**Stationary round bale wrapper for a tractor's three-point hitch**

**Who needs it**
- Livestock farmers and small contractors who make silage from round bales. They wrap at the store with one loader and one tractor.

**What it must do**
- Seal bales 1.0 to 1.6 m across, up to 1,397 mm long (55 inch baler chamber) and 950 kg.
- Overlap the film by at least half its width each turn, and lay at least four layers.
- Stretch the film by 55 to 70%.
- Finish any bale in two minutes of running time.
- Unload every bale size without the driver leaving the seat. Hand force: 150 N at most.
- Give one electrical pulse per wrapping turn to the farmer's 12 V counter in the cab.

**What it must fit**
- Hitch: ISO 730 category 2, with 28 mm lower pins, 825 mm span and 25.4 mm top pin.
- Oil: one double-acting spool valve, 25 l/min, half-inch ISO 7241-A couplings.
- Film: 500 mm wide, on 76 mm cores 500 to 520 mm long; full rolls are 260 mm across.

**Limits**
- Height at most 1.4 m, so the driver sees over the empty machine.
- Length at most 2.9 m when parked.
- Mass at most 550 kg.
- Moving drive parts guarded against hands and loose film.
- Outdoor use, -10 to 45 °C, in rain, crop juice and dirt.
- It wraps standing on the ground.

**Volume and making**
- 300 machines a year.
- We are a farm machinery maker with sheet metal, welding, machining, gear cutting and paint shops. Regular suppliers provide forgings, castings, mouldings, rubber, springs, heat treatment, plating, hydraulics and drive parts.

---

## What the bale asks for

The bale weighs 950 × 9.81 = 9.3 kN. Turning flat, with one end against the front wheel, its corner sweeps √(800² + 733²) = 1,085 mm from the centre, so mast and posts must stand outside that. While it is wrapped, both supports share the weight. As it rolls off, one support takes all of it.

## Turning the bale, not the film

| Choice | Taken | Weighed | Why it loses |
|---|---|---|---|
| Wrapping | bale turns on a table | film arm swinging overhead | a 1.6 m bale alone is taller than the 1.4 m limit |
| Table bearing | hub plus rollers on a deck | hub bearings alone | 9.3 kN on one drum, 407 mm off centre, over bearings 45 mm apart gives 84 kN; a 6007 holds about 10 kN |
| Table drive | 250 cm³ motor, 5:1 chain | motor direct on the table | 25 l/min at 20 rpm needs 1,250 cm³, in the spindle's place |
| Drum drive | gears round a fixed pinion | second motor on the table | needs a rotary oil joint, and the film step would vary with load |
| Unloading | hitch lift tips the cradle | hydraulic cylinder | needs a second spool |

## Two drums that hold and roll the bale

The drums are 290 mm across and 814 mm apart. A 1.6 m bale stays put up to asin(814/1,890) = 26° of slope; at 600 mm spacing it would be 19°. Two rubber wheels, 1,406 mm apart between treads, stop the bale creeping off endways.

Each drum is a 3 mm shell with five 10 mm ribs for grip. An 8 mm shell would add about 98 kg for the pair and break the mass limit. With the whole bale on one drum, its 30 mm shaft carries 4.66 kN × 73 mm, which is 128 MPa.

Four pairs of 6305 bearings roll on the 8 mm deck and carry the table. As the bale rolls off, its weight lies outside the rollers and the far side tries to lift. A thrust washer under the fixed pinion holds the hub down with 0.5 mm of play.

## One motor, two motions

At 25 l/min the motor turns at 100 rpm. Sprockets of 12 and 60 teeth give the table 20 rpm.

A relief valve at 50 bar limits the motor to 170 Nm, so the 10B chain pulls 170/0.0307 = 5.5 kN. Before losses the table gets 850 Nm, enough to bring the heaviest bale (306 kg·m²) to speed in about a second. Braking works against the motor's losses: 199/0.85 = 234 Nm, or 7.6 kN in the chain. That is a third of its 22.2 kN breaking load.

The hub's joints then see 1,170 Nm. Six M12 bolts on a 54 mm radius each need 3.6 kN of friction, or 30 kN of preload at a coefficient of 0.12. Tightened to 120 Nm, class 10.9 bolts give about 50 kN.

A 17-tooth pinion is keyed to the fixed spindle. A 32-tooth bevel wheel travels round it and drives both drums through 11- and 34-tooth sprockets. Each table turn rolls the bale 17/32 × 11/34 × π × 290 = 157 mm. If a drum jams, 5 mm spring pins shear at about 17.5 kN × 12.5 mm = 219 Nm. A 23-tooth sprocket also sits on each drum for a longer step.

## Film at a steady stretch

The film runs round two rubber-covered rollers geared 34:21, so it leaves 62% longer. Springs hold the roller frame against the shrinking roll, and past centre when it is opened for a new one. The feeder slides on its post: 160 mm down, 172 mm up.

## Tipping with the hitch

The driver stops the table crosswise, pulls a line that withdraws a 30 mm lock pin, and raises the hitch. The bale lies 350 mm behind the cradle's pivots, so the cradle tips until a link chain stops it at 46°. A 1.0 m bale needs asin(814/1,290) = 39°, and about 45° over a rib. The length limit leaves 290 mm behind the machine, too little for a useful ramp, so a skid on the cradle rests on the ground.

With the machine standing, the pin lies 25 mm above the cradle's nose, so it is unloaded and shuts on uneven ground.

## Pieces and processes at 300 a year

This volume doesn't repay press tools, so cut and folded sheet and stock sections do most of the work.

| Pieces | Material | Process | What it asks of the shape |
|---|---|---|---|
| Arms, mast, cradle and table tubes | S355 | saw, drill, MIG weld, paint | stock sections, flat cuts |
| Deck, lugs, bearing plates | S355 | laser | few thicknesses |
| Braces; end members and guards | S355; S235 | laser, fold | inside radius of one thickness, 1.5 on the braces |
| Drum shells | S235 | laser, roll, seam weld | plain cylinder |
| Spindle, stub axles | S355 | turn, weld in | weldable steel |
| Hub | S355 | turn, tap, zinc | bolted, so welding can't distort its bearing seats |
| Small sprockets | C45 | turn, mill, zinc | one-piece hubs |
| Large sprockets | S355 on drums, C45 on table | laser, chamfer teeth | 8 mm teeth in a 9.65 mm chain |
| Bevel gears | 42CrMo4 | investment cast, harden, grind bore | 0.8 mm backlash for cast teeth |
| Film gears | C45 | laser blank, bore, hob | plain rings |
| Film core rings, chain guides | PA6 | turn or mill | play for swelling |

Bought: motor, relief valve, hoses, couplings, bearings, chains, wheels, reed sensor, magnet and fasteners.

## Order of assembly

1. Weld and paint the frames and drums.
2. Fit motor, valve and chain guides to the cradle; pin it between the arms.
3. Fit lock and limit chain.
4. Lower the table onto the spindle. Its 310 mm sprocket passes the deck's 330 mm hole.
5. Close the table chain, then the deck's hole with two half covers; shim the thrust washer; fit pinion and drive shaft.
6. Fit the centre guard and the drums, tension their chains in 16 mm bearing slots, then fit the chain case and the wheels.
7. Slide on the feeder, fit the crossbar, connect hoses and set the valve.

## Check against the brief

- **Bale size:** length met; 1,406 mm between the wheels, only 9 mm more than the longest bale. Sealing at 1.6 m is to be tested: film 400 mm wide that ran 216 mm low would leave the middle 32 mm of each end bare. The posts let the feeder rise 172 mm instead of 72 mm, so the film runs 116 mm low and reaches 84 mm past the middle.
- **Bale mass:** to be load tested. The worst place is the table tube beside the low drum during unloading: the load leans outward and acts 158 mm above the tubes' middle, so 4.2 kN × 657/350 × 576 mm / 13,600 mm³ would be about 330 MPa in a bare tube, close to the yield of S355. Flats of 45 × 5 mm, welded on above and below, give it 20,000 mm³ and 227 MPa, less than two thirds of yield. They end 440 mm from the table's middle, where the bare tube sees 195 MPa. The table's own weight and fatigue at the welds, on tubes and drum shafts, aren't in these sums and have to be worked out.
- **Overlap and layers:** met by calculation on the 34-tooth sprockets. If stretching narrows the film to 400 mm, overlap is 61% against the 50% asked, and one full turn of the bale on the drums lays five layers on average and the required four at the thinnest.
- **Stretch:** 62% by gearing, inside 55 to 70%: met.
- **Time:** met; a 1.6 m bale takes 32 turns, 96 s of the two minutes.
- **Unloading:** missed in part. Tipping works from the seat, but with no film knife someone must first cut the film by hand. A shielded cutter driven by the tipping cradle has to be worked out. The tipping is to be tested for every size; the angle assumes the lifted frame stays near level. Over a rib only 1° is left, so the frame's tilt has to be worked out first.
- **Hand force:** met only on the ground, where the spring asks 93 N × 65/412 = 15 N plus friction, where 150 N is allowed. If the hitch is raised first, the bale loads the pin and the hitch must come down again.
- **Hitch:** 28 mm lower pins, 825 mm span, the mast height of 610 mm and 25.7 mm bores for the 25.4 mm top pin met; the top pin itself isn't supplied. It takes plain links, no quick coupler. The mast's height also sets the lifted frame's tilt, which belongs to the tipping test.
- **Oil and film fit:** met; one spool's 25 l/min feeds the motor through half-inch ISO 7241-A couplings. Spigots of 75 mm enter the 76 mm cores, the upper ring's 32 mm of travel takes cores of 500 to 520 mm, and a 260 mm roll clears the sleeve by 9 mm.
- **Turn pulse:** a magnet passes a reed sensor once a turn; to be tested.
- **Height, length, mass:** 1,367 mm (1,392 mm with the feeder at the top of its slide), 2,610 mm with the table's chain case to the rear, and 466 kg; met as modelled, against 1,400 mm, 2,900 mm and 550 kg. The open changes together may add 84 kg, to be weighed.
- **Guarding:** missed in part. The film gears are covered all round, with a plate that closes their skirt at the hinge. The table chain is covered above and at the sides, but it is open toward the ground and can be reached under the motor plate's front edge. A drained sheet that closes both has to be worked out; it must clear the cradle's pivot pins and come off for the motor's bolts. The other guards are to be assessed.
- **Weather:** the table's and drums' bearings are sealed, and so are the film rollers' 6004-2RS, as plain ones would let in juice and dirt; steel is mostly painted or zinc plated. To be tested, also at -10 and 45 °C.
- **Standing on the ground:** met as drawn; arms, mast foot and cradle all reach down to the same level.

Trade-offs as modelled; I accept only the third. The first stays open until a 1.6 m bale is shown to seal; if it doesn't, the feeder must rise further, and the buyer must be asked for more height:
- The film's middle rises to 1,015 mm, the centre of a 1.39 m bale. On a 1.6 m bale it runs 116 mm low.
- There is no film knife.
- The support bearings run bare on the deck, and the drum sprockets are welded on.
- Lifting a full bale with the lock shut puts an estimated 31 kN in the top link and brings the front beam's corners to yield. A 432 mm mast would make it 44 kN, but with lugs 412 mm above the beam instead of 590 mm, so the braces pull as hard either way. Above the braces the mast sees 31 kN × 116 mm / 21,500 mm³ = 167 MPa. Reinforced corners that hold the load at two thirds of yield have to be worked out. The machine must not travel with a bale.

Open points, not yet in the model that follows:
- Release waits for the film cutter, the beam corners, the sheet below the table chain, the sums for the frame's tilt, the table's own weight and the welds, and the tests named above, first of all that a 1.6 m bale seals.

design.py (build123d, millimetres) builds the pieces and their assembly, and ends with product, the parts list, where each made piece names the folder of its shop programs. Its other words: bodies: what moves as one, the first standing still; joins: how the copies of a body hold; joints: a tree, each at 0 in the pose drawn; after: joints that move first; holds_by: the pair that keeps a setting, or hand, or load; lifts_off: kept on by its weight, or free to be pulled out; stops: copies that meet at the end of a range; loops: pins that close a linkage; couples: gears, screws, belts and cables; springs: their two ends; cables: drawn only; order: each copy with the way it comes from, and how far; show: about six seconds of the product at work; stands: false if it is held, hung or bolted down; comes_out: pulls right out; slack: loose by nature, but captive; along: threaded on before the wire is fixed; planet: wheels on a carrier; in_place: wound, tied or threaded where it sits; carries: the load of its use; yearly: how many are made in a year; spec: the ratings, loads, sizes and flows of such a product. Part 1 of 3:

FILE: design.py
"""Turntable round bale wrapper. +x points to the tractor; the table's spindle stands at x = y = 0."""
from math import acos, asin, asinh, atan2, cos, degrees, hypot, pi, radians, sin, tan

from build123d import *


X, Y, Z = Vector(1, 0, 0), Vector(0, 1, 0), Vector(0, 0, 1)
SIDES = (-1, 1)  # right, left; rear, front
UP = (Align.CENTER, Align.CENTER, Align.MIN)

# Stock: tubes as width, height, wall
ARM_TUBE, MAST_TUBE, TABLE_TUBE = (50, 80, 6), (100, 50, 5), (100, 40, 4)
CRADLE_TUBE, NOSE_TUBE, CROSS_TUBE = (40, 70, 4), (40, 60, 4), (100, 30, 4)
SOCKET_TUBE, POST_TUBE, SKID_ANGLE = (50, 50, 4), (40, 40, 4), (40, 40, 4)
TUBE_CORNER = 1.5  # outside radius, in walls
GUARD, SHEET, LIGHT, PLATE, HEAVY, BASE = 2, 3, 5, 8, 10, 12
WELD_PLAY, SLIP, PRESS, M6_HOLE, M12_HOLE, WASHER, SHIM = 0.2, 0.03, 0.015, 6.6, 13, 2.5, 2

# Main frame
ARM_Y, ARM_END, KINK_X, ARM_RISE = 370, 280, 758, 19
POST_X, BEAM_Z = 1510, 288
SOCKET_Z, SOCKET_BOLTS_Z = (240, 400), (305, 380)
BEAM_BACK, BEAM_FRONT = POST_X - SOCKET_TUBE[1] / 2, POST_X + SOCKET_TUBE[1] / 2
ARM_IN, ARM_OUT = ARM_Y - ARM_TUBE[0] / 2, ARM_Y + ARM_TUBE[0] / 2
HITCH_Z, HITCH_ROOT = 268, 70
HITCH_D, HITCH_SPAN, HITCH_CLEAR, LINCH_D = 28, 825, 49, 12  # ISO 730 category 2 lower link pins: 49 clear between collar and linch pin
TOP_LINK, TOP_LINK_D, TOP_LINK_GAP = (65, 878), 25.7, 52  # 610 above the lower pins, bore and gap for an ISO 730 category 2 top link; takes plain links, no quick coupler
MAST_BACK, MAST_TOP = BEAM_BACK - MAST_TUBE[1], 930
MAST_X, MAST_SIDE = BEAM_BACK - MAST_TUBE[1] / 2, MAST_TUBE[0] / 2
BAR_TOP, BAR_DEPTH, BAR_BOLT = 1367, 45, 28
POST_AT, POST_FOOT = POST_X - 1, HITCH_Z + (HITCH_D - WELD_PLAY) / 2  # clamped against the socket's back wall
BRACE_FOOT, BRACE_HEAD = Vector(905, 336, 142), Vector(1432, 37, 770)
BRACE_FLANGE, BRACE_DEPTH = 55, (55, 170)
STRUT_FOOT, STRUT_CROSS, STRUT_W, STRUT_OVER = (1222, 358), 350, 35, 92
PIVOT_X, PIVOT_Z, PIVOT_D, BUSH_D, BUSH_L, BUSH_Y = 350, 35, 36, 46, 66, 335
HOSE_D, HOSE_Y, HOSE_Z, COUPLINGS = 19, -66, 811, ((1622, -200, 250), (1562, -200, 302))
SENSOR, PLUG, PLUG_L, LEAD_D, LEAD_TIES = (845, 320, 108), (1560, 300, 270), 50, 5, ((340, 60), (670, 20))

# Lock that holds the cradle level
LOCK_D, LOCK_TIP, LOCK_TRAVEL, LOCK_BEVEL, LOCK_FORK, GUIDE_D = 30, 1402, 28, 9, 40, 40
LEVER_X, LEVER_Z, LEVER_W, LEVER_GAP, LEVER_EYE, LOCK_SPRING_Z = 1562, 150, 30, 9, (-50, 412), 215
LOCK_PLAY = 25  # under the pin, so that it shuts and stays unloaded on uneven ground
CROSS_PIN_D, PEG_D, PEG_LONG, PEG_SHORT, PEG_GROOVE, HOOK = 10, 12, 75, 40, 7, 7
LEVER_SWING = degrees(atan2(LOCK_TRAVEL, BEAM_Z - LEVER_Z))

# Cradle
SIDE_Y, SIDE_TAPER, CRADLE_BACK, CRADLE_NOSE, CRADLE_W = 381, 13, -355, 1385, 976
CRADLE_TOP, DECK_FRONT, DECK_HOLE, NOSE_W = CRADLE_TUBE[1], 400, 330, 164
DECK_TOP, NOSE_TOP, TIP = CRADLE_TOP + PLATE, BEAM_Z - LOCK_D / 2 - LOCK_PLAY, 46  # a bale of 990 rolls off at 40 degrees, over a rib at 45
MOTOR_X, MOTOR_PLATE, MOTOR_BOLTS, MOTOR_SPIGOT = 1022, (830, 1150), 106.4, 82.5  # SAE A two-bolt flange
BASE_SIZE, BASE_BOLTS, JACK_LUG_X, JACK_Z = (180, 210), (60, 88), 905, 89
MOTOR_Z, MOTOR_FLANGE, PORT_X, PORTS = DECK_TOP + BASE, 14, 50, ((18, 62), (-18, 40))
VALVE_T, VALVE_Z, HOSE_PORTS_Y = 38, (22, 92), (22, -22)  # hoses on top of the valve, behind the limit chain
ELBOW_TURN, HOSE_PASS = 255, (1165, -140, 755)  # the elbows lead the hoses out to the right, past the swing of the cradle's nose
LID_SCREWS = [(x, s * y) for x, y in ((388, 250), (843, 150)) for s in SIDES]
COVER_SCREW, GUIDE_X, GUIDE_Z, GUIDE_SCREW, GUIDE_CHANNEL = (165, 67), 620, 27, 25, (36, 26, 8)

# Drive: ISO 606 10B chain, DIN 6885 keys 8 x 7 on 25 mm seats
PITCH, ROLLER, CHAIN_INNER, CHAIN_W, CHAIN_H, SEAT_R = 15.875, 10.16, 9.65, 19, 14.7, 5.2
MOTOR_TEETH, TABLE_TEETH, SHAFT_TEETH, DRUM_TEETH, SPARE_TEETH = 12, 60, 11, 34, 23  # with six links out, the drum chains fit the spare sprockets, for a longer step
TOOTH_LEAD, TOOTH_LEAD_ANGLE = 1.5, 30  # side chamfers that lead the plate sprockets into the chain
MODULE, PINION_TEETH, WHEEL_TEETH, BEVEL_FACE, BEVEL_BACKLASH = 4, 17, 32, 22, 0.8
SEAT_D, KEY_W, KEY_H, KEY_FLOOR, KEY_ROOF, SEAT_PLAY = 25, 8, 7, 8.5, 15.8, 0.1
CHAIN_Z, CHAIN_X, SHAFT_D, SHAFT_Z, SHAFT_SEAT, SHAFT_PIN = 46, (-705, -727), 30, 174, 46, 38
SHEAR_PIN = (5, 36)  # shears at about 220 Nm if a drum jams, before shafts or bevel teeth yield
PINION_BACK, PINION_FACE, WHEEL_BACK, WHEEL_FACE = 72, 46, 48, 28  # from the cones' apex
SHAFT_ENDS, SHAFT_PLATES_X = (CHAIN_X[1] - PLATE / 2, -WHEEL_FACE), (-645, -110)
HUB_D, HUB_Z, HUB_SPIGOT, HUB_BOLT_R, HUB_HOLES, SPINDLE_FOOT = 132, 36, 80, 54, 6, 42
THRUST_Z, LIFT_PLAY = SHAFT_Z - PINION_BACK - LIGHT, 0.5  # the rollers set the table's height; shims bring washer and pinion to it
HUB_BOLTS = [(place.position.X, place.position.Y) for place in PolarLocations(HUB_BOLT_R, HUB_HOLES, 180 / HUB_HOLES)]  # the bevel wheel runs between two heads
B6007, B6305, B6004 = (35, 45, 62, 14), (25, 36, 62, 17), (20, 27, 42, 12)  # bore, inner ring, outside, width
UNIT_BOLTS, UNIT_FLANGE, UNIT_L, UNIT_SCREW = 117, 13, 40, 35  # UCFL206 flange unit

# Table
TABLE_Z, TUBE_Y, TABLE_END = 100, 175, 818
TUBE_TOP, TUBE_IN, TUBE_OUT = TABLE_Z + TABLE_TUBE[1], TUBE_Y - TABLE_TUBE[0] / 2, TUBE_Y + TABLE_TUBE[0] / 2
FLAT_Y, FLAT_END, SPIDER_ARM = (131, 176), 440, 130  # flats that stiffen the table tubes, inside the centre guard's slope
END_TOP, END_FLANGE, END_HALF, END_WEB_X = 218, 60, (380, 484), 777
SUPPORT_R, SUPPORT_ANGLES, SUPPORT_ROOT, SUPPORT_D = 330, (55, 125, 235, 305), 42, 30
SUPPORT_Z, SUPPORT_W = DECK_TOP + B6305[2] / 2, 2 * B6305[3] + SHIM
DRUM_Y, DRUM_Z, DRUM_D, DRUM_ENDS, DISC_SET, RIBS, RIB_D = 407, 278, 290, (-684, 745), 5, 5, 10  # the centres suit chains of 76 links
DRUM_L, DRUM_PLATES_X = DRUM_ENDS[1] - DRUM_ENDS[0], (-773, 797)
TAKE_UP, TAKE_UP_OUT = 16, 4  # slots for the drums' bearings: two links of chain, and how far their middle lies outside a new chain's place
SLOT_Y, DRUM_PLATE_HALF = DRUM_Y + TAKE_UP_OUT, (UNIT_BOLTS + TAKE_UP) / 2 + 18
WHEEL_SOCKET_X, WHEEL_SOCKET_TOP, STEM_Z, AXLE_D = TABLE_END + SOCKET_TUBE[1] / 2, 390, (200, 435), 30
REAR_STEM = (40, 40, 6)
REAR_AXLE_SET = REAR_STEM[1] / 2 + ((AXLE_D / 2) ** 2 - (REAR_STEM[0] / 2 - REAR_STEM[2]) ** 2) ** 0.5
POST_KEY = (12, 24)  # in the rear socket's mouth: it runs in the channel, so the post goes in only with its wheel inboard
WHEELS_X = (REAR_AXLE_SET - WHEEL_SOCKET_X, WHEEL_SOCKET_X + (POST_TUBE[1] + AXLE_D) / 2)
WHEEL_Z, WHEEL_D, WHEEL_W, WHEEL_HUB, WHEEL_BORE = 515, 290, 100, 70, 20
HOOD_TOP, HOOD_HALF, HOOD_SCREW_Y, HOOD_SCREWS_X = 246, 688, 207, (-640, -300, 300, 640)
RIVET_NUT = (7, 12)  # M5, in the table tubes
CHAIN_GUARD_X, CHAIN_GUARD_TOP, CHAIN_GUARD_HALF = -795, 378, 480
LID_FACE, LID_NOTCH = -762, (14, 16, 44)  # notches over the drums' bearing units: half their crown, and shoulder and crown above the shaft
COVER_FRONT, COVER_FLOOR, COVER_SLOPE, COVER_END, COVER_FOOT = -691, 60, 22, 520, 225  # the cover follows the chains below the bale and closes round the sprockets
PAN_BACK, PAN_KNEE, PAN_SLOPE = 2 * LIGHT - TABLE_END, 382, 30  # the pans carry the cover's legs on under the sprockets and the end member
FLOOR_X, FLOOR_Z = (-790, -650), 128  # closes the chain case between the table tubes, and drains at both ends
WALL_SLOT, WALL_NOTCH = 28, 22  # half widths of the front wall's openings over the drum shafts and the double sprocket's hub
FOOT_SCREW_X, FOOT_SCREWS_Y, TOP_SCREW_X, TOP_SCREWS_Y = -804, (-430, -135, 135, 430), -780, (-440, 0, 440)
WHEEL_PIN_Z, MAGNET_Y, MAGNET_Z = WHEEL_Z + WHEEL_HUB / 2 + 5.5, 252, 117  # under a bale the magnet sinks toward the sensor's height, and still passes over the arms

# Film feeder
FEED_Z, FEED_SPAN = 570, 565
FEED_Y, HINGE_X, ELBOW_X = 310, 1257, 1475
FEED_ARM_W, SLEEVE_Z = 40, (560, 1150)  # the sleeve ends close above its arm, to leave room for setting
SLEEVE_BOLTS_Z, FILM_AT, FILM_CORE, FILM_L = (660, 1105), (1378, 480), 76, 500
RING_LIFT, RING_TRAVEL = 10, 32  # the shortest core lifts the upper ring off the spindle's shoulder, so that the spring presses on the roll
SLOW_TEETH, FAST_TEETH, GEAR_BACKLASH, FAST_ARM, SWING_BUSH_D, END_PLAY = 34, 21, 0.3, 60, 18, 1.6
ROLLER_ARMS = (FAST_ARM + MODULE * (SLOW_TEETH + FAST_TEETH) / 2, FAST_ARM)
SWING_BUSH_L = WASHER + PLATE + END_PLAY
BAR_Z, TOP_PLATE_Z = FEED_Z - SWING_BUSH_L + END_PLAY / 2, FEED_Z + FEED_SPAN + HEAVY + WASHER
ROLLER_Z, GEAR_Z, GEAR_LID_Z, SHELF_TOP = BAR_Z + PLATE + SHIM, TOP_PLATE_Z + 15, TOP_PLATE_Z + 15 + HEAVY + SHIM, FEED_Z + HEAVY + PLATE
ROLLER_L, ROLLER_TUBE, RUBBER_D, GEAR_SEAT, GEAR_PLAY = GEAR_Z + HEAVY - ROLLER_Z, (50, 5), 60, 48, 0.05
GEAR_GUARD_R, GEAR_GUARD_TAIL, GEAR_GUARD_TAPER = 82, 20, 12
TIE_ROD, TIE_D, SWING = (-107, -12), 16, 104  # swung open for a new roll, the springs lie 24 degrees past centre
UPPER_PEG, LOWER_PEG, PEG_SPAN = (-80, -35), (-50, -22), 280  # the lower peg stands nearer the hinge, clear of strut and limit chain
STOP_D, STOP_Y = 14, 10
STOP_X = ((FEED_ARM_W + STOP_D) / 2 - STOP_Y * cos(radians(SWING))) / sin(radians(SWING))
RING_D, RING_FLANGE, RING_SPIGOT, FILM_SPINDLE_D, RING_FLOOR = 96, 5, 45, 25, 10
FILM_THREAD, FILM_THREAD_L, FILM_FLAT, FILM_NUT_T, FILM_TIP = 16, 60, 6, 12, 12  # the brake inside the upper ring
RING_Z = SHELF_TOP + RING_FLANGE + FILM_L - RING_LIFT - RING_SPIGOT
BRAKE_SEAT_Z = RING_Z + RING_FLOOR + SHEET
FILM_NUT_Z = RING_Z + RING_SPIGOT + RING_FLANGE + RING_TRAVEL

# Springs: wire, outside, active coils, free length
LOCK_SPRING, SWING_SPRING, BRAKE_SPRING = (2.5, 20, 22, 84), (3, 24, 40, 150), (3, 34, 7, 82)


# ---- Shared features ----

def at(x, y, z, toward=Z, x_dir=None):
    return Location(Plane((x, y, z), x_dir=x_dir, z_dir=toward))


def drill(d, start, along, depth):
    with Locations(at(*start, along)):
        Cylinder(d / 2, depth, align=UP, mode=Mode.SUBTRACT)


def tube(section, length, mitres=(0, 0), bevels=(0, 0), holes=()):
    """Rectangular tube along x; a hole is diameter, start, direction, depth."""
    w, h, wall = section
    with BuildPart() as part:
        with BuildSketch(Plane.YZ.offset(-w - h)):
            RectangleRounded(w, h, TUBE_CORNER * wall)
            RectangleRounded(w - 2 * wall, h - 2 * wall, (TUBE_CORNER - 1) * wall, mode=Mode.SUBTRACT)
        extrude(amount=length + 2 * (w + h))
        for x, mitre, bevel, keep in zip((0, length), mitres, bevels, (Keep.TOP, Keep.BOTTOM)):
            split(bisect_by=Plane((x, 0, 0), z_dir=(1, -tan(radians(mitre)), -tan(radians(bevel)))), keep=keep)
        for hole in holes:
            drill(*hole)
    return part.part


def ring(d, bore, length, holes=()):
    """Rod, round tube or disc along z; a hole is x, y, diameter."""
    with BuildPart() as part:
        with BuildSketch():
            Circle(d / 2)
            for x, y, size in [(0, 0, bore)] * bool(bore) + list(holes):
                with Locations((x, y)):
                    Circle(size / 2, mode=Mode.SUBTRACT)
        extrude(amount=length)
    return part.part


def plate(t, corners, holes=(), slots=(), r=0):
    """Flat plate on z = 0; a corner may carry its own radius; a slot is x, y, travel, width, angle."""
    with BuildPart() as part:
        with BuildSketch() as sketch:
            Polygon(*[c[:2] for c in corners], align=None)
            for x, y, radius in [(*c, r)[:3] for c in corners]:
                if radius:
                    fillet(sketch.vertices().sort_by_distance((x, y, 0))[0], radius)
            for x, y, d in holes:
                with Locations((x, y)):
                    Circle(d / 2, mode=Mode.SUBTRACT)
            for x, y, travel, width, angle in slots:
                with Locations((x, y)):
                    SlotCenterToCenter(travel, width, angle, mode=Mode.SUBTRACT)
        extrude(amount=t, dir=Z)
    return part.part


def both(half):
    """An outline that is symmetric about x, from its upper half."""
    return half + [(x, -y, *r) for x, y, *r in reversed(half)]


def oblong(length, width):
    return both([(-length / 2, width / 2), (length / 2, width / 2)])


def folded(t, path, length, trim=(), holes=()):
    """Sheet along y, bent at a radius of t along a middle line in x, z; trim is cut through x from both ends."""
    with BuildPart() as part:
        with BuildSketch(Plane.XZ):
            with BuildLine():
                FilletPolyline(*path, radius=1.5 * t)
            trace(line_width=t)
        extrude(amount=length / 2, both=True)
        for s in SIDES if trim else ():
            with BuildSketch(Plane.YZ):
                Polygon(*[(s * y, z) for y, z in trim], align=None)
            extrude(amount=length, both=True, mode=Mode.SUBTRACT)
        for hole in holes:
            drill(*hole)
    return part.part


def turned(steps, bores=(), c=0.5, holes=(), keyways=()):
    """Steps of diameter and length along z, chamfered at both ends; a keyway is its middle and length."""
    def flank(rows, chamfer):
        points, z = [], 0
        for d, length in rows:
            points += [(d / 2, z), (d / 2, z + length)]
            z += length
        (r0, _), (r1, _) = points[0], points[-1]
        return [(r0 - chamfer, 0), (r0, c), *points[1:-1], (r1, z - c), (r1 - chamfer, z)]

    outside = flank(steps, c)
    inside = flank(bores, -c) if bores else [(0, 0), (0, outside[-1][1])]
    with BuildPart() as part:
        with BuildSketch(Plane.XZ):
            Polygon(*outside, *reversed(inside), align=None)
        revolve(axis=Axis.Z)
        for z, length in keyways:
            with BuildSketch(Plane.YZ.offset(KEY_FLOOR)):
                with Locations((0, z)):
                    SlotOverall(length, KEY_W, 90)
            extrude(amount=KEY_H, mode=Mode.SUBTRACT)
        for hole in holes:
            drill(*hole)
    return part.part


def hub_keyway():
    Box(KEY_ROOF, KEY_W, 4 * PINION_BACK, align=(Align.MIN, Align.CENTER, Align.CENTER), mode=Mode.SUBTRACT)


def pin_hole(z):
    return SHEAR_PIN[0], (0, -SEAT_D, z), Y, 2 * SEAT_D


def pitch_r(teeth):
    return PITCH / 2 / sin(pi / teeth)


def tip_r(teeth):
    return round(pitch_r(teeth) + 3.7 - 0.8 * PITCH / teeth, 1)


def flank_angle(teeth):
    return 70 - 45 / teeth


def sprocket_outline(teeth):
    half, r = radians(flank_angle(teeth)), pitch_r(teeth)
    seat = Vector(r - SEAT_R * cos(half), SEAT_R * sin(half))
    mouth = seat + Vector(sin(half), cos(half)) * 7.5
    with BuildSketch() as gap:
        with BuildLine():
            ThreePointArc(seat, (r - SEAT_R, 0), (seat.X, -seat.Y))
            Polyline(seat, mouth, (mouth.X + 2, 0), (mouth.X, -mouth.Y), (seat.X, -seat.Y))
        make_face()
    with BuildSketch() as sketch:
        Circle(tip_r(teeth))
        with PolarLocations(0, teeth):
            add(gap.sketch, mode=Mode.SUBTRACT)
    return sketch.sketch


def holding_holes(teeth):
    return [(s * round(0.6 * pitch_r(teeth)), 0, PLATE) for s in SIDES]


def sprocket_plate(teeth, bore, holes=()):
    with BuildPart() as part:
        extrude(sprocket_outline(teeth), amount=PLATE)
        for x, y, d in [(0, 0, bore), *holding_holes(teeth), *holes]:
            drill(d, (x, y, 0), Z, PLATE)
    return part.part


def plate_sprocket(teeth, bore, holes=()):
    r, slope = tip_r(teeth), tan(radians(TOOTH_LEAD_ANGLE))
    with BuildPart() as part:
        add(sprocket_plate(teeth, bore, holes))
        with BuildSketch(Plane.XZ.shift_origin((0, 0, PLATE / 2))):
            Polygon(*both([(0, PLATE / 2 + 1), (r - (TOOTH_LEAD + 1) / slope, PLATE / 2 + 1), (r + 1, PLATE / 2 - TOOTH_LEAD - slope)]), align=None)
        revolve(axis=Axis.Z, mode=Mode.INTERSECT)
    return part.part


def sprocket_blank(steps):
    return turned(steps, [(SEAT_D, sum(length for _, length in steps))])


def hub_sprocket(teeth, steps):
    with BuildPart() as part:
        add(sprocket_blank(steps))
        extrude(sprocket_outline(teeth), amount=SHAFT_SEAT, mode=Mode.INTERSECT)
    return part.part


def gap_point(r, pitch_radius, backlash):
    """The point at radius r on the flank of a 20 degree involute tooth gap that lies on +x."""
    pressure = radians(20)
    roll = acos(min(1, pitch_radius * cos(pressure) / r))
    angle = (pi * MODULE / 2 + backlash) / 2 / pitch_radius - tan(pressure) + pressure + tan(roll) - roll
    return Vector(r * cos(angle), r * sin(angle))


def tooth_gap(r, backlash):
    """A tooth gap, with its pitch point at the origin."""
    root = r - 1.25 * MODULE
    flank = [gap_point(r + MODULE * k, r, backlash) - X * r for k in (-0.85, -0.4, 0, 0.4, 0.8, 1.1)]
    with BuildSketch() as gap:
        with BuildLine() as half:
            side = Spline(*flank)
            TangentArc(flank[0], (root - r, 0.2 * MODULE), tangent=-(side % 0))
            mirror(half.line, Plane.XZ)
            Line((root - r, 0.2 * MODULE), (root - r, -0.2 * MODULE))
            Polyline(flank[-1], (2 * MODULE, 0), (flank[-1].X, -flank[-1].Y))
        make_face()
    return gap.sketch


def spur_gear(teeth):
    r = MODULE * teeth / 2
    gap = tooth_gap(r, GEAR_BACKLASH)
    with BuildPart() as part:
        with BuildSketch():
            Circle(r + MODULE)
            Circle(GEAR_SEAT / 2, mode=Mode.SUBTRACT)
            with PolarLocations(r, teeth):
                add(gap, mode=Mode.SUBTRACT)
        extrude(amount=HEAVY)
    return part.part

def bevel_blank(teeth, mate, face, back, hub=()):
    """Straight bevel gear as cast, with the apex of its cones at the origin."""
    cone, slant = atan2(teeth, mate), MODULE * hypot(teeth, mate) / 2
    along, out = Vector(sin(cone), 0, -cos(cone)), Vector(cos(cone), 0, sin(cone))
    tip, small = along * slant + out * MODULE, 1 - BEVEL_FACE / slant
    toe = tip * small - out * ((tip.Z * small + face) / out.Z)
    section = Plane(along * slant, x_dir=out, z_dir=along) * tooth_gap(slant * tan(cone), BEVEL_BACKLASH / 2).face()
    gap = Solid.make_loft([section.transform_geometry(Matrix([[k, 0, 0, 0], [0, k, 0, 0], [0, 0, k, 0]])).outer_wire() for k in (0.6, 1.25)], ruled=True)
    with BuildPart() as part:
        with BuildSketch(Plane.XZ):
            Polygon((0, -face), (toe.X, -face), (tip.X * small, tip.Z * small), (tip.X, tip.Z), (tip.X, -back), *(hub or [(0, -back)]), align=None)
        revolve(axis=Axis.Z)
        with PolarLocations(0, teeth):
            add(gap, mode=Mode.SUBTRACT)
    return part.part


def coil(spring, length):
    return ring(spring[1], spring[1] - 2 * spring[0], length)


def arm_top(x):
    return ARM_TUBE[1] / 2 + (x - KINK_X) * tan(radians(ARM_RISE)) + ARM_TUBE[1] / 2 / cos(radians(ARM_RISE))


def side_y(x, out=0):
    """The cradle's side tube at x: its middle line, or a line so far outside it."""
    return SIDE_Y - x * tan(radians(SIDE_TAPER)) + out / cos(radians(SIDE_TAPER))


def mirrored(plane, s):
    """A plane of the left side, on side s."""
    origin, x_dir, z_dir = [(v.X, s * v.Y, v.Z) for v in (plane.origin, plane.x_dir, plane.z_dir)]
    return Location(Plane(origin, x_dir=x_dir, z_dir=z_dir))


def reach(frame, y, z, face):
    """Where a line along the frame's x meets a face."""
    return (face.origin - frame.from_local_coords((0, y, z))).dot(face.z_dir) / frame.x_dir.dot(face.z_dir)

ARM_FACE = Plane((KINK_X, 0, arm_top(KINK_X)), x_dir=X.rotate(Axis.Y, -ARM_RISE), z_dir=Z.rotate(Axis.Y, -ARM_RISE))
FOLD = (BRACE_HEAD - BRACE_FOOT).normalized()
BRACE = Plane(BRACE_FOOT, x_dir=FOLD, z_dir=FOLD.cross(Z.cross(FOLD)))
STRUT_START = Vector(*STRUT_FOOT, arm_top(STRUT_FOOT[0]))
STRUT_LINE = BRACE.from_local_coords((STRUT_CROSS, BRACE_FLANGE, 0)) - STRUT_START
STRUT = Plane(STRUT_START, x_dir=STRUT_LINE, z_dir=STRUT_LINE.cross(FOLD))
STRUT_EYE = STRUT_LINE.length + STRUT_OVER
GUSSET_SLOPE = atan2(FOLD.Z, FOLD.X)
GUIDE_TURN = degrees(asin((pitch_r(TABLE_TEETH) - pitch_r(MOTOR_TEETH)) / MOTOR_X))
GUIDE_Y = (pitch_r(TABLE_TEETH) - GUIDE_X * sin(radians(GUIDE_TURN))) / cos(radians(GUIDE_TURN))


# ---- Main frame ----

def make_arm():
    return tube(ARM_TUBE, (BEAM_BACK - KINK_X) / cos(radians(ARM_RISE)), bevels=(ARM_RISE / 2, ARM_RISE))


def make_arm_end():
    hole = (BUSH_D, (PIVOT_X - ARM_END, -25, PIVOT_Z - ARM_TUBE[1] / 2), Y, 50)
    return tube(ARM_TUBE, KINK_X - ARM_END, bevels=(0, -ARM_RISE / 2), holes=[hole])


def make_arm_cap():
    return plate(LIGHT, oblong(ARM_TUBE[0] - 2, ARM_TUBE[1] - 2), r=8)


def make_fishplate():
    return plate(LIGHT, [(-88, 8), (8, 8), (203, 75), (172, 131), (-107, 37)], r=2)


def make_front_beam():
    return tube(ARM_TUBE, 2 * ARM_IN, holes=[(GUIDE_D, (ARM_IN, -25, 0), Y, 50)])


def make_post_socket():
    holes = [(M12_HOLE, (z - SOCKET_Z[0], 0, -25), Z, 10) for z in SOCKET_BOLTS_Z]
    return tube(SOCKET_TUBE, SOCKET_Z[1] - SOCKET_Z[0], holes=[*holes, (HITCH_D, (HITCH_Z - SOCKET_Z[0], -25, 0), Y, 50)])


def make_hitch_pin():
    collar = HITCH_SPAN / 2 - ARM_OUT
    linch = (LINCH_D, (0, -HITCH_D / 2, HITCH_ROOT + collar + HITCH_CLEAR + LINCH_D / 2), Y, HITCH_D)
    return turned([(HITCH_D - WELD_PLAY, HITCH_ROOT), (40, collar), (HITCH_D - 0.1, HITCH_CLEAR + 2 * LINCH_D)], c=2, holes=[linch])


def make_mast():
    return tube(MAST_TUBE, MAST_TOP - HEAVY, holes=[(GUIDE_D, (BEAM_Z - HEAVY, 0, -25), Z, 50)])


def make_mast_cap():
    return plate(LIGHT, both([(-47, MAST_SIDE), (25, MAST_SIDE)]), r=6)


def make_mast_foot():
    return plate(HEAVY, both([(-70, MAST_SIDE + 8), (33, MAST_SIDE + 8)]), r=8)


def make_top_lug():
    return plate(HEAVY, [(0, -58), (105, -32, 12), (105, 32, 12), (0, 45)], [(TOP_LINK[0], 0, TOP_LINK_D)])


def make_brace_left():
    t, bend = LIGHT, 2.5 * LIGHT
    fishplate, mast = Plane((0, ARM_IN - t, 0), z_dir=Y), Plane((MAST_BACK, 0, 0), z_dir=X)
    flange = [(reach(BRACE, y, -t, face), y) for face, y in ((ARM_FACE, bend), (ARM_FACE, BRACE_FLANGE), (mast, BRACE_FLANGE), (mast, bend))]
    web = [(reach(BRACE, t, -z, face), -z) for face, z in ((fishplate, bend), (fishplate, BRACE_DEPTH[0]), (mast, BRACE_DEPTH[1]), (mast, bend))]
    start, end = max(flange[0][0], web[0][0]) + t, min(flange[3][0], web[3][0]) - t
    with BuildPart() as part:
        with BuildSketch(Plane.YZ.offset(start)):
            with BuildLine():
                CenterArc((bend, -bend), bend - t / 2, 90, 90)
            trace(line_width=t)
        extrude(amount=end - start)
        with BuildSketch():
            Polygon(*flange, align=None)
        extrude(amount=t, dir=-Z)
        with BuildSketch(Plane.XZ):
            Polygon(*web, align=None)
        extrude(amount=t, dir=Y)
    return part.part


def make_brace_right():
    return mirror(make_brace_left(), Plane.XZ)


def make_gusset():
    half = [BRACE_HEAD.Y + (MAST_BACK - run * cos(GUSSET_SLOPE) - BRACE_HEAD.X) * FOLD.Y / FOLD.X for run in (100, 0)]
    return plate(LIGHT, both([(-100, half[0]), (0, half[1])]))


def make_strut():
    w = STRUT_W / 2
    foot = [(reach(STRUT, y, 0, ARM_FACE), y) for y in (w, -w)]
    return plate(PLATE, [*foot, (STRUT_EYE + 22, -w, 12), (STRUT_EYE + 22, w, 12)], [(STRUT_EYE, 0, M12_HOLE)])


def make_hose_hook():
    slot, floor = MAST_SIDE + HOSE_Y, -HOSE_D / 2
    return plate(LIGHT, [(0, -20), (slot - 18, -20, 12), (slot - 18, 34, 2), (slot - 10, 34, 2), (slot - 10, floor, 8), (slot + 10, floor, 8), (slot + 10, 34, 2), (0, 34)])


def make_sensor_bracket():
    edge = ARM_IN - LIGHT - SENSOR[1]
    return plate(LIGHT, [(edge, -58), (edge, 15), (-15, 15, 10), (-15, -15, 10)], [(0, 0, M12_HOLE)])


def make_pivot_bush():
    return turned([(BUSH_D - WELD_PLAY, BUSH_L)], [(PIVOT_D, BUSH_L)], c=1)


def make_pivot_pin():
    grip = 2 * BUSH_L + 1 + 5
    return turned([(41, 12), (PIVOT_D - 0.4, grip + 18)], c=2, holes=[(6.5, (0, -18, 12 + grip + 4), Y, 36)])


def make_post():
    length = BAR_TOP - 2 * SHEET - POST_FOOT
    foot = [(M12_HOLE, (z - POST_FOOT, 0, -20), Z, 10) for z in SOCKET_BOLTS_Z]  # the socket's bolts pass through the front wall and clamp the back wall
    return tube(POST_TUBE, length, holes=[*foot, (M12_HOLE, (BAR_TOP - BAR_BOLT - POST_FOOT, 0, -20), Z, 40)])


def make_crossbar():
    x, z = (POST_TUBE[1] + SHEET) / 2 + 0.25, -SHEET / 2
    holes = [(M12_HOLE, (-30, s * ARM_Y, -BAR_BOLT), X, 60) for s in SIDES]
    return folded(SHEET, [(-x, -BAR_DEPTH), (-x, z), (x, z), (x, -BAR_DEPTH)], 2 * ARM_Y + POST_TUBE[0] + 6, holes=holes)


# ---- Lock ----

def make_lock_guide():
    length = BEAM_FRONT - MAST_BACK + 6
    return turned([(GUIDE_D - WELD_PLAY, length)], [(LOCK_D + 0.6, length)], c=1)


def make_lock_pin():
    eye = LEVER_X - LOCK_TIP
    with BuildPart() as part:
        add(ring(LOCK_D, 0, eye + 16))
        split(bisect_by=Plane((-LOCK_BEVEL, 0, 0), z_dir=(-1, 0, 1)))  # the bevel that the cradle's nose pushes aside
        with BuildSketch(Plane.YZ):
            with Locations((0, eye + 16)):
                SlotOverall(2 * LOCK_FORK, LEVER_GAP, 90)
        extrude(amount=LOCK_D, both=True, mode=Mode.SUBTRACT)
        drill(CROSS_PIN_D, (0, -LOCK_D / 2, eye), Y, LOCK_D)
    return part.part


def make_guide_bar():
    eye = LEVER_X - BEAM_FRONT
    slot = (eye + LOCK_TRAVEL / 2, 0, LOCK_TRAVEL - 1, CROSS_PIN_D + 1, 0)
    return plate(PLATE, both([(0, 16), (eye + LOCK_TRAVEL + 16, 16, 12)]), slots=[slot])


def make_lever_lug():
    eye = LEVER_X - BEAM_BACK
    return plate(PLATE, both([(0, 25), (eye + 20, 18, 14)]), [(eye, 0, 12.3)])


def make_lever():
    w, crank = LEVER_W / 2, LEVER_EYE[0]
    corners = [(-w, -20, 12), (w, -20, 12), (w, 205, 20), (crank + w, 262, 20), (crank + w, 430, 12), (crank - w, 430, 12), (crank - w, 250, 20), (-w, 193, 20)]
    slot = (0, BEAM_Z - LEVER_Z + 1.5, 6, CROSS_PIN_D + 0.3, 90)
    return plate(PLATE, corners, [(0, 0, 12.3), (*LEVER_EYE, 10)], [slot])


def peg(length):
    return turned([(PEG_D, length - PEG_GROOVE - 2), (8, 4), (PEG_D, PEG_GROOVE - 2)])


def make_long_peg():
    return peg(PEG_LONG)


def make_short_peg():
    return peg(PEG_SHORT)


LOCK_HOOKS = (Vector(MAST_BACK + 14, -MAST_SIDE - PEG_SHORT + PEG_GROOVE, LOCK_SPRING_Z), Vector(LEVER_X, -PLATE / 2 - PEG_LONG + PEG_GROOVE, LOCK_SPRING_Z))


def make_lock_spring():
    return coil(LOCK_SPRING, (LOCK_HOOKS[1] - LOCK_HOOKS[0]).length - 2 * HOOK)


# ---- Cradle ----

def make_cradle_side():
    taper = radians(SIDE_TAPER)
    way, pivot = Vector(-sin(taper), cos(taper)), X * ((PIVOT_X - CRADLE_BACK) / cos(taper))
    return tube(CRADLE_TUBE, (CRADLE_NOSE - CRADLE_BACK) / cos(taper), (-SIDE_TAPER, -SIDE_TAPER), holes=[(BUSH_D, pivot - way * 30, way, 60)])


def make_cradle_rear():
    return tube(CRADLE_TUBE, CRADLE_W)


def make_skid():
    w, h, wall = SKID_ANGLE
    with BuildPart() as part:
        with BuildSketch(Plane.YZ):
            Polygon((0, 0), (w, 0), (w, wall), (wall, wall), (wall, h), (0, h), align=None)
        extrude(amount=CRADLE_W - 20)
    return part.part


def make_nose_tube():
    return tube(NOSE_TUBE, NOSE_W)


def make_nose_post():
    return tube(TABLE_TUBE, NOSE_TOP - PLATE - CRADLE_TOP)


def make_nose_cap():
    return plate(PLATE, oblong(TABLE_TUBE[1], TABLE_TUBE[0]), r=6)


def make_cross_tube():
    half = side_y(0, -CRADLE_TUBE[0] / 2)
    return tube(CROSS_TUBE, 2 * half, (-SIDE_TAPER, SIDE_TAPER), holes=[(SPINDLE_FOOT, (half, 0, -15), Z, 30)])


SPINDLE_KEYWAYS = [(SHAFT_Z - PINION_BACK + 11, 20)]


def make_spindle():
    foot, shoulder, top = HUB_Z - SHIM, THRUST_Z - SHIM, SHAFT_Z - PINION_FACE - 3
    steps = [(SPINDLE_FOOT - WELD_PLAY, foot), (B6007[0] - SLIP, shoulder - foot), (SEAT_D - SEAT_PLAY, top - shoulder), (20, 34)]
    with BuildPart() as part:  # the hub bearings slide on it
        add(turned(steps, c=1.5, keyways=SPINDLE_KEYWAYS))
        chamfer(part.edges().filter_by_position(Axis.Z, shoulder - 0.1, shoulder + 0.1).sort_by(SortBy.RADIUS)[-1], 1)
    return part.part


def cradle_plate(t, back, front, holes, slots=(), origin=0):
    return plate(t, both([(x - origin, side_y(x, 10)) for x in (back, front)]), [(x - origin, y, d) for x, y, d in holes], slots, r=6)


def make_deck():
    screws = [(a * COVER_SCREW[0], b * COVER_SCREW[1]) for a in SIDES for b in SIDES] + LID_SCREWS[:2]
    return cradle_plate(PLATE, CRADLE_BACK - 30, DECK_FRONT, [(0, 0, DECK_HOLE)] + [(x, y, 6) for x, y in screws])


def make_deck_rib():
    half = side_y(DECK_FRONT, -CRADLE_TUBE[0] / 2)
    windows = [(s * 105, CHAIN_Z - 1, 36, 34, 0) for s in SIDES]
    return plate(LIGHT, [(-half, 4), (half, 4), (half, CRADLE_TOP), (-half, CRADLE_TOP)], slots=windows)


def make_lid():
    return cradle_plate(GUARD, LID_SCREWS[0][0] - 12, LID_SCREWS[2][0] + 12, [(x, y, 8) for x, y in LID_SCREWS], origin=DECK_FRONT)


def make_motor_plate():
    holes = [(MOTOR_X + a * BASE_BOLTS[0], b * BASE_BOLTS[1], M12_HOLE) for a in SIDES for b in SIDES] + [(x, y, 6) for x, y in LID_SCREWS[2:]]
    return cradle_plate(PLATE, *MOTOR_PLATE, holes, [(0, 0, 20, 138, 0)], MOTOR_X)


def make_motor_base():
    holes = [(0, 0, MOTOR_SPIGOT + 0.5)] + [(0, s * MOTOR_BOLTS / 2, M12_HOLE) for s in SIDES]
    return plate(BASE, oblong(*BASE_SIZE), holes, [(a * BASE_BOLTS[0], b * BASE_BOLTS[1], 20, M12_HOLE, 0) for a in SIDES for b in SIDES], r=6)


def make_jack_lug():
    return plate(BASE, [(-22, 0), (22, 0), (22, 25, 8), (-22, 25, 8)], [(0, JACK_Z - DECK_TOP, 12)])


def make_hub_cover():
    with BuildPart() as part:
        add(ring(DECK_HOLE + 55, HUB_D + 6, GUARD, [(s * COVER_SCREW[0], COVER_SCREW[1], 8) for s in SIDES]))
        split(bisect_by=Plane((0, 0.5, 0), z_dir=Y))
    return part.part


def guide_screws():
    return [Vector(GUIDE_X, s * GUIDE_Y) + (X * k * GUIDE_SCREW).rotate(Axis.Z, -s * GUIDE_TURN) for s in SIDES for k in SIDES]


def make_guide_bridge():
    outline = both([(x, side_y(GUIDE_X + x, -CRADLE_TUBE[0] / 2)) for x in (-40, 40)])
    return plate(PLATE, outline, [(p.X - GUIDE_X, p.Y, M6_HOLE) for p in guide_screws()])


def make_chain_guide():
    w, h, wall = GUIDE_CHANNEL
    with BuildPart() as part:
        Box(80, w, h, align=UP)
        with Locations((0, 0, wall)):
            Box(80, w - 2 * wall, h, align=UP, mode=Mode.SUBTRACT)
        with Locations(*[(s * GUIDE_SCREW, 0, wall) for s in SIDES]):
            CounterSinkHole(M6_HOLE / 2, 7, counter_sink_angle=90)
    return part.part


MOTOR_SPROCKET = [(2 * tip_r(MOTOR_TEETH), PLATE), (42, 30)]
SHAFT_SPROCKET = [(2 * tip_r(SHAFT_TEETH), PLATE), (38, CHAIN_X[0] - CHAIN_X[1] - PLATE), (2 * tip_r(SHAFT_TEETH), PLATE), (38, 16)]


def make_motor_sprocket():
    with BuildPart() as part:
        add(hub_sprocket(MOTOR_TEETH, MOTOR_SPROCKET))
        hub_keyway()
    return part.part


def make_end_washer():
    return ring(36, 9, LIGHT)


def make_pinion():
    with BuildPart() as part:
        add(bevel_blank(PINION_TEETH, WHEEL_TEETH, PINION_FACE, PINION_BACK))
        drill(SEAT_D, (0, 0, 0), -Z, PINION_BACK)
        hub_keyway()
    return part.part


# ---- Table ----

def make_table_tube():
    holes = [(RIVET_NUT[0], (TABLE_END + x, HOOD_SCREW_Y - TUBE_Y, 20), -Z, 10) for x in HOOD_SCREWS_X]
    return tube(TABLE_TUBE, 2 * TABLE_END, holes=holes)


def make_tube_flat():
    return plate(LIGHT, oblong(2 * FLAT_END, FLAT_Y[1] - FLAT_Y[0]))


def make_spider_flat():
    lean = radians(SUPPORT_ANGLES[0])
    near, far = [(SPIDER_ARM / 2 + y * cos(lean)) / sin(lean) for y in FLAT_Y]
    return plate(LIGHT, [(near, FLAT_Y[0]), (FLAT_END, FLAT_Y[0]), (FLAT_END, FLAT_Y[1]), (far, FLAT_Y[1])])  # carries on below the tube from the spider's arm


def end_member(holes=()):
    t, h = LIGHT, END_TOP - TUBE_TOP
    path = [(END_FLANGE, t / 2), (t / 2, t / 2), (t / 2, h - t / 2), (END_FLANGE, h - t / 2)]
    return folded(t, path, 2 * END_HALF[1], [(END_HALF[0], -1), (END_HALF[0], 2 * t), (END_HALF[1], h - 2 * t), (END_HALF[1], -1)], holes)


def make_front_member():
    return end_member()


def make_rear_member():
    return end_member([(5, (TABLE_END + FOOT_SCREW_X, y, END_TOP - TUBE_TOP), -Z, 15) for y in FOOT_SCREWS_Y])


def make_member_web():
    (low, high), h = END_HALF, END_TOP - TUBE_TOP - 2 * LIGHT - 1
    return plate(LIGHT, [(10 - low, 0), (low - 10, 0), (high - 10, h), (10 - high, h)])  # closes the end member to a box


def make_spider():
    seat = 2 * ((SUPPORT_D / 2) ** 2 - (SUPPORT_Z - TABLE_Z) ** 2) ** 0.5
    with BuildPart() as part:
        with BuildSketch() as sketch:
            Rectangle(260, 2 * TUBE_OUT - 20)
            for angle in SUPPORT_ANGLES:
                with Locations(Rot(0, 0, angle)):
                    Rectangle(SUPPORT_R - 4, SPIDER_ARM, align=(Align.MIN, Align.CENTER))
                with Locations(Rot(0, 0, angle) * Pos(SUPPORT_R, 0)):
                    Rectangle(2 * SUPPORT_ROOT, seat, mode=Mode.SUBTRACT)
            fillet(sketch.vertices().sort_by_distance((0, 0, 0))[:8], 20)
            Circle(HUB_SPIGOT / 2, mode=Mode.SUBTRACT)
            with Locations(*HUB_BOLTS):
                Circle(M12_HOLE / 2, mode=Mode.SUBTRACT)
        extrude(amount=HEAVY)
    return part.part


HUB_FACES, HUB_BEARINGS_Z = (CHAIN_Z + PLATE / 2, TABLE_Z - HEAVY), (HUB_Z, THRUST_Z - SHIM - B6007[3])
SPROCKET_HOLES = [(x, y, M12_HOLE) for x, y in HUB_BOLTS]


def make_hub():
    (low, high), top, spigot, seat = HUB_FACES, THRUST_Z - LIFT_PLAY, HUB_SPIGOT - 0.4, B6007[2] - PRESS
    bores = [(seat, B6007[3]), (B6007[2] - 6, HUB_BEARINGS_Z[1] - HUB_Z - B6007[3]), (seat, top - HUB_BEARINGS_Z[1])]
    tapped = [(12, (x, y, low - HUB_Z), Z, high - low) for x, y in HUB_BOLTS]
    return turned([(spigot, low - HUB_Z), (HUB_D, high - low), (spigot, top - high)], bores, holes=tapped)


def make_thrust_washer():
    return ring(HUB_SPIGOT - 4, SEAT_D + 0.3, LIGHT)  # holds the hub down while the bale rolls off, so that the balls take no thrust


def make_table_sprocket():
    return plate_sprocket(TABLE_TEETH, HUB_SPIGOT, SPROCKET_HOLES)

def make_stub_axle():
    return turned([(SUPPORT_D, SUPPORT_ROOT), (B6305[0] - SLIP, SUPPORT_W - 5), (20, 32)], c=1.5)


def make_drum_plate():
    h, w = DRUM_Z - END_TOP, DRUM_PLATE_HALF
    half = [(70, -h), (w, 25 - h), (w, 40, 25)]
    return plate(PLATE, half + [(-x, y, *r) for x, y, *r in reversed(half)], [(0, 0, 36)], [(s * UNIT_BOLTS / 2, 0, TAKE_UP, M12_HOLE, 0) for s in SIDES])


def make_shaft_plate():
    foot, knee = TABLE_Z - SHAFT_Z, TUBE_TOP - SHAFT_Z
    half = [(TUBE_IN, foot), (TUBE_IN, knee), (75, 40, 10), (18, 40, 4), (18, -18, 16)]
    return plate(PLATE, half + [(-x, y, *r) for x, y, *r in reversed(half)], [(s * UNIT_BOLTS / 2, 0, M12_HOLE) for s in SIDES])


def make_wheel_socket():
    return tube(SOCKET_TUBE, WHEEL_SOCKET_TOP - TUBE_TOP)


def make_wheel_stem():
    return tube(POST_TUBE, STEM_Z[1] - STEM_Z[0])


def make_rear_stem():
    w, h, wall = REAR_STEM
    with BuildPart() as part:
        with BuildSketch(Plane.YZ):
            Rectangle(w, h, align=(Align.CENTER, Align.MIN))
            with Locations((0, wall)):
                Rectangle(w - 2 * wall, h, align=(Align.CENTER, Align.MIN), mode=Mode.SUBTRACT)
        extrude(amount=STEM_Z[1] - STEM_Z[0])
    return part.part

def make_post_key():
    return plate(HEAVY, oblong(*POST_KEY), r=1)


def make_wheel_axle():
    steps = [(AXLE_D, WHEEL_Z - WHEEL_HUB / 2 - WHEEL_SOCKET_TOP), (WHEEL_BORE - 0.2, WHEEL_HUB + 14)]
    return turned(steps, c=1, holes=[(4.2, (0, -WHEEL_BORE / 2, WHEEL_PIN_Z - WHEEL_SOCKET_TOP), Y, WHEEL_BORE)])


def make_magnet_tab():
    reach_y, top = TUBE_OUT - MAGNET_Y, TUBE_TOP - MAGNET_Z
    return plate(LIGHT, [(reach_y, -12), (13, -12, 10), (13, top), (reach_y, top)], [(0, 0, M6_HOLE)])


SHAFT_L = SHAFT_ENDS[1] - SHAFT_ENDS[0]
SHAFT_PINS = (SHAFT_PIN, SHAFT_L - SHAFT_PIN)


def make_drive_shaft():
    seat = (SEAT_D - SEAT_PLAY, SHAFT_SEAT)
    return turned([seat, (SHAFT_D, SHAFT_L - 2 * SHAFT_SEAT), seat], c=1, holes=[pin_hole(z) for z in SHAFT_PINS])


WHEEL_BOSS = [(21, -WHEEL_BACK), (21, -WHEEL_FACE - SHAFT_SEAT), (0, -WHEEL_FACE - SHAFT_SEAT)]


def make_bevel_wheel():
    with BuildPart() as part:
        add(bevel_blank(WHEEL_TEETH, PINION_TEETH, WHEEL_FACE, WHEEL_BACK, WHEEL_BOSS))
        drill(SEAT_D, (0, 0, 0), -Z, WHEEL_FACE + SHAFT_SEAT)
        drill(*pin_hole(-WHEEL_FACE - SHAFT_PIN))
    return part.part


def make_shaft_sprocket():
    with BuildPart() as part:
        add(hub_sprocket(SHAFT_TEETH, SHAFT_SPROCKET))
        drill(*pin_hole(SHAFT_PIN))
    return part.part


def make_drum_shell():
    return ring(DRUM_D, DRUM_D - 2 * SHEET, DRUM_L)


def make_drum_disc():
    return ring(DRUM_D - 2 * SHEET - WELD_PLAY, SHAFT_D + WELD_PLAY, HEAVY, [(s * 125, 0, 10) for s in SIDES])


def make_drum_shaft():
    return ring(SHAFT_D, 0, DRUM_PLATES_X[1] - DRUM_PLATES_X[0] - 4)


def make_drum_rib():
    return ring(RIB_D, 0, DRUM_L)


def make_drum_sprocket():
    return plate_sprocket(DRUM_TEETH, SHAFT_D + WELD_PLAY)


def make_spare_sprocket():
    return plate_sprocket(SPARE_TEETH, SHAFT_D + WELD_PLAY)


def make_centre_guard():
    half = [(TUBE_OUT, GUARD / 2), (TUBE_OUT - 40, GUARD / 2), (TUBE_IN, HOOD_TOP - TUBE_TOP - GUARD / 2)]
    holes = [(M6_HOLE, (s * HOOD_SCREW_Y, y, 0), Z, GUARD) for s in SIDES for y in HOOD_SCREWS_X]
    return folded(GUARD, half + [(-x, z) for x, z in reversed(half)], 2 * HOOD_HALF, holes=holes)


def make_roller_cover():
    return plate(GUARD, [(-375, -14), (375, -14), (375, 93), (-375, 93)], [(x, 0, M6_HOLE) for x in HOOD_SCREWS_X[1:3]], r=4)


def make_chain_guard():
    t, h = GUARD, CHAIN_GUARD_TOP - END_TOP
    path = [(-TABLE_END - CHAIN_GUARD_X, t / 2), (0, t / 2), (0, h - t / 2), (LID_FACE - 3.5 * t - CHAIN_GUARD_X, h - t / 2)]
    holes = [(M6_HOLE, (FOOT_SCREW_X - CHAIN_GUARD_X, y, 0), Z, t) for y in FOOT_SCREWS_Y] + [(3.8, (TOP_SCREW_X - CHAIN_GUARD_X, y, h), -Z, t) for y in TOP_SCREWS_Y]
    return folded(t, path, 2 * CHAIN_GUARD_HALF, [(450, -1), (450, 2 * t), (CHAIN_GUARD_HALF, h - 2 * t), (CHAIN_GUARD_HALF, -1)], holes)


COVER_TOP = CHAIN_GUARD_TOP + GUARD - SHEET / 2
COVER_KNEE = round(COVER_FLOOR + (COVER_TOP - HOOD_TOP) / tan(radians(COVER_SLOPE)))
COVER_LINE = [(COVER_END, COVER_FOOT), (COVER_END, COVER_TOP - 55), (COVER_END - 55, COVER_TOP), (COVER_KNEE, COVER_TOP), (COVER_FLOOR, HOOD_TOP)]


def pan_z(y, above=0):
    """The pan's slope at y: its middle line, or a line so far above it."""
    return TUBE_TOP - SHEET / 2 + (y - PAN_KNEE) * tan(radians(PAN_SLOPE)) + above / cos(radians(PAN_SLOPE))


def make_chain_cover():
    return folded(SHEET, COVER_LINE + [(-y, z) for y, z in reversed(COVER_LINE)], COVER_FRONT - LID_FACE)


def make_cover_wall():
    inner, outer, roof, hub = SLOT_Y - WALL_SLOT, SLOT_Y + WALL_SLOT, DRUM_Z + WALL_SLOT, SHAFT_Z + WALL_NOTCH
    half = [(WALL_NOTCH, hub, 20), (WALL_NOTCH, TUBE_TOP), (PAN_KNEE - SHEET, TUBE_TOP), (inner, roof, 20), (outer, roof, 20), (outer, pan_z(outer, SHEET)), *COVER_LINE]
    return plate(GUARD, half + [(-y, z, *r) for y, z, *r in reversed(half)])  # stands on the table tubes; its corner weld to the cover is dressed round


def make_chain_pan():
    floor, r = pan_z(PAN_KNEE), TUBE_CORNER * TABLE_TUBE[2]
    root = TUBE_OUT - r + (r ** 2 - (r - SHEET) ** 2) ** 0.5  # against the table tube's round corner
    return folded(SHEET, [(root, floor), (PAN_KNEE, floor), (COVER_END, pan_z(COVER_END))], COVER_FRONT + GUARD - PAN_BACK)


def make_chain_floor():
    return plate(GUARD, both([(x, TUBE_IN) for x in FLOOR_X]))


def make_chain_lid():
    t, face, top, foot, (crown, shoulder, rise) = GUARD, LID_FACE - CHAIN_GUARD_X, CHAIN_GUARD_TOP, END_TOP + GUARD, LID_NOTCH
    inner, outer = SLOT_Y - DRUM_PLATE_HALF, SLOT_Y + DRUM_PLATE_HALF
    notch = [(outer, pan_z(outer, SHEET)), (outer, DRUM_Z + shoulder), (SLOT_Y + crown, DRUM_Z + rise), (SLOT_Y - crown, DRUM_Z + rise), (inner, DRUM_Z + shoulder), (inner, foot)]
    trim = [(CHAIN_GUARD_HALF, top + t), (CHAIN_GUARD_HALF, top - 6 * t), COVER_LINE[1], COVER_LINE[0], *notch, (0, foot), (0, 0), (COVER_END + t, 0), (COVER_END + t, top + t)]
    path, holes = [(4, t / 2), (face - t / 2, t / 2), (face - t / 2, TUBE_TOP - top)], [(5.5, (TOP_SCREW_X - CHAIN_GUARD_X, y, 0), Z, t) for y in TOP_SCREWS_Y]
    return folded(t, path, 2 * COVER_END, [(y, z - top) for y, z in trim], holes)


# ---- Film feeder: arms, swinging frame and guard have their origin on the hinge ----

def make_sleeve():
    return tube(SOCKET_TUBE, SLEEVE_Z[1] - SLEEVE_Z[0], holes=[(M12_HOLE, (z - SLEEVE_Z[0], 0, -25), Z, 10) for z in SLEEVE_BOLTS_Z])


def make_feeder_arm():
    w, elbow, rise = FEED_ARM_W / 2, ELBOW_X - HINGE_X, ARM_IN - FEED_Y
    knee, root = w * tan(pi / 8), w / cos(pi / 4)
    corners = [(-w, -w, 18), (elbow + knee, -w, 10), (elbow + rise + root, rise), (elbow + rise - root, rise), (elbow - knee, w, 10), (-w, w, 18)]
    return plate(HEAVY, corners, [(0, 0, 12.3)])


def make_shelf():
    front, near, far = BEAM_BACK - FILM_AT[0], FEED_Y - 14 - FILM_AT[1], ARM_OUT - FILM_AT[1]
    return plate(PLATE, [(-42, near, 5), (front - 40, near), (front, near + 40), (front, far), (front - 62, 45, 20), (-42, 45, 30)], [(0, 0, FILM_SPINDLE_D + WELD_PLAY)])


SPINDLE_L, SPINDLE_SHOULDER = [z - SHELF_TOP + PLATE for z in (FILM_NUT_Z + FILM_NUT_T + FILM_TIP, RING_Z)]
SPINDLE_STEPS, FLAT_START = [(FILM_SPINDLE_D, SPINDLE_SHOULDER), (FILM_THREAD, SPINDLE_L - SPINDLE_SHOULDER)], SPINDLE_SHOULDER + RING_FLOOR - 2


def make_film_spindle():
    with BuildPart() as part:
        add(turned(SPINDLE_STEPS, c=1.5))
        with Locations((FILM_FLAT + FILM_THREAD / 2, 0, FLAT_START)):
            Box(FILM_THREAD, FILM_THREAD, SPINDLE_L, align=UP, mode=Mode.SUBTRACT)  # the flat for the brake washer
    return part.part


def make_lower_ring():
    return turned([(RING_D, RING_FLANGE), (FILM_CORE - 1, 25)], [(FILM_SPINDLE_D + 0.6, RING_FLANGE + 25)], c=1.5)


def make_upper_ring():
    return turned([(FILM_CORE - 1, RING_SPIGOT), (RING_D, RING_FLANGE)], [(FILM_THREAD + 0.6, RING_FLOOR), (38, RING_SPIGOT + RING_FLANGE - RING_FLOOR)], c=1.5)
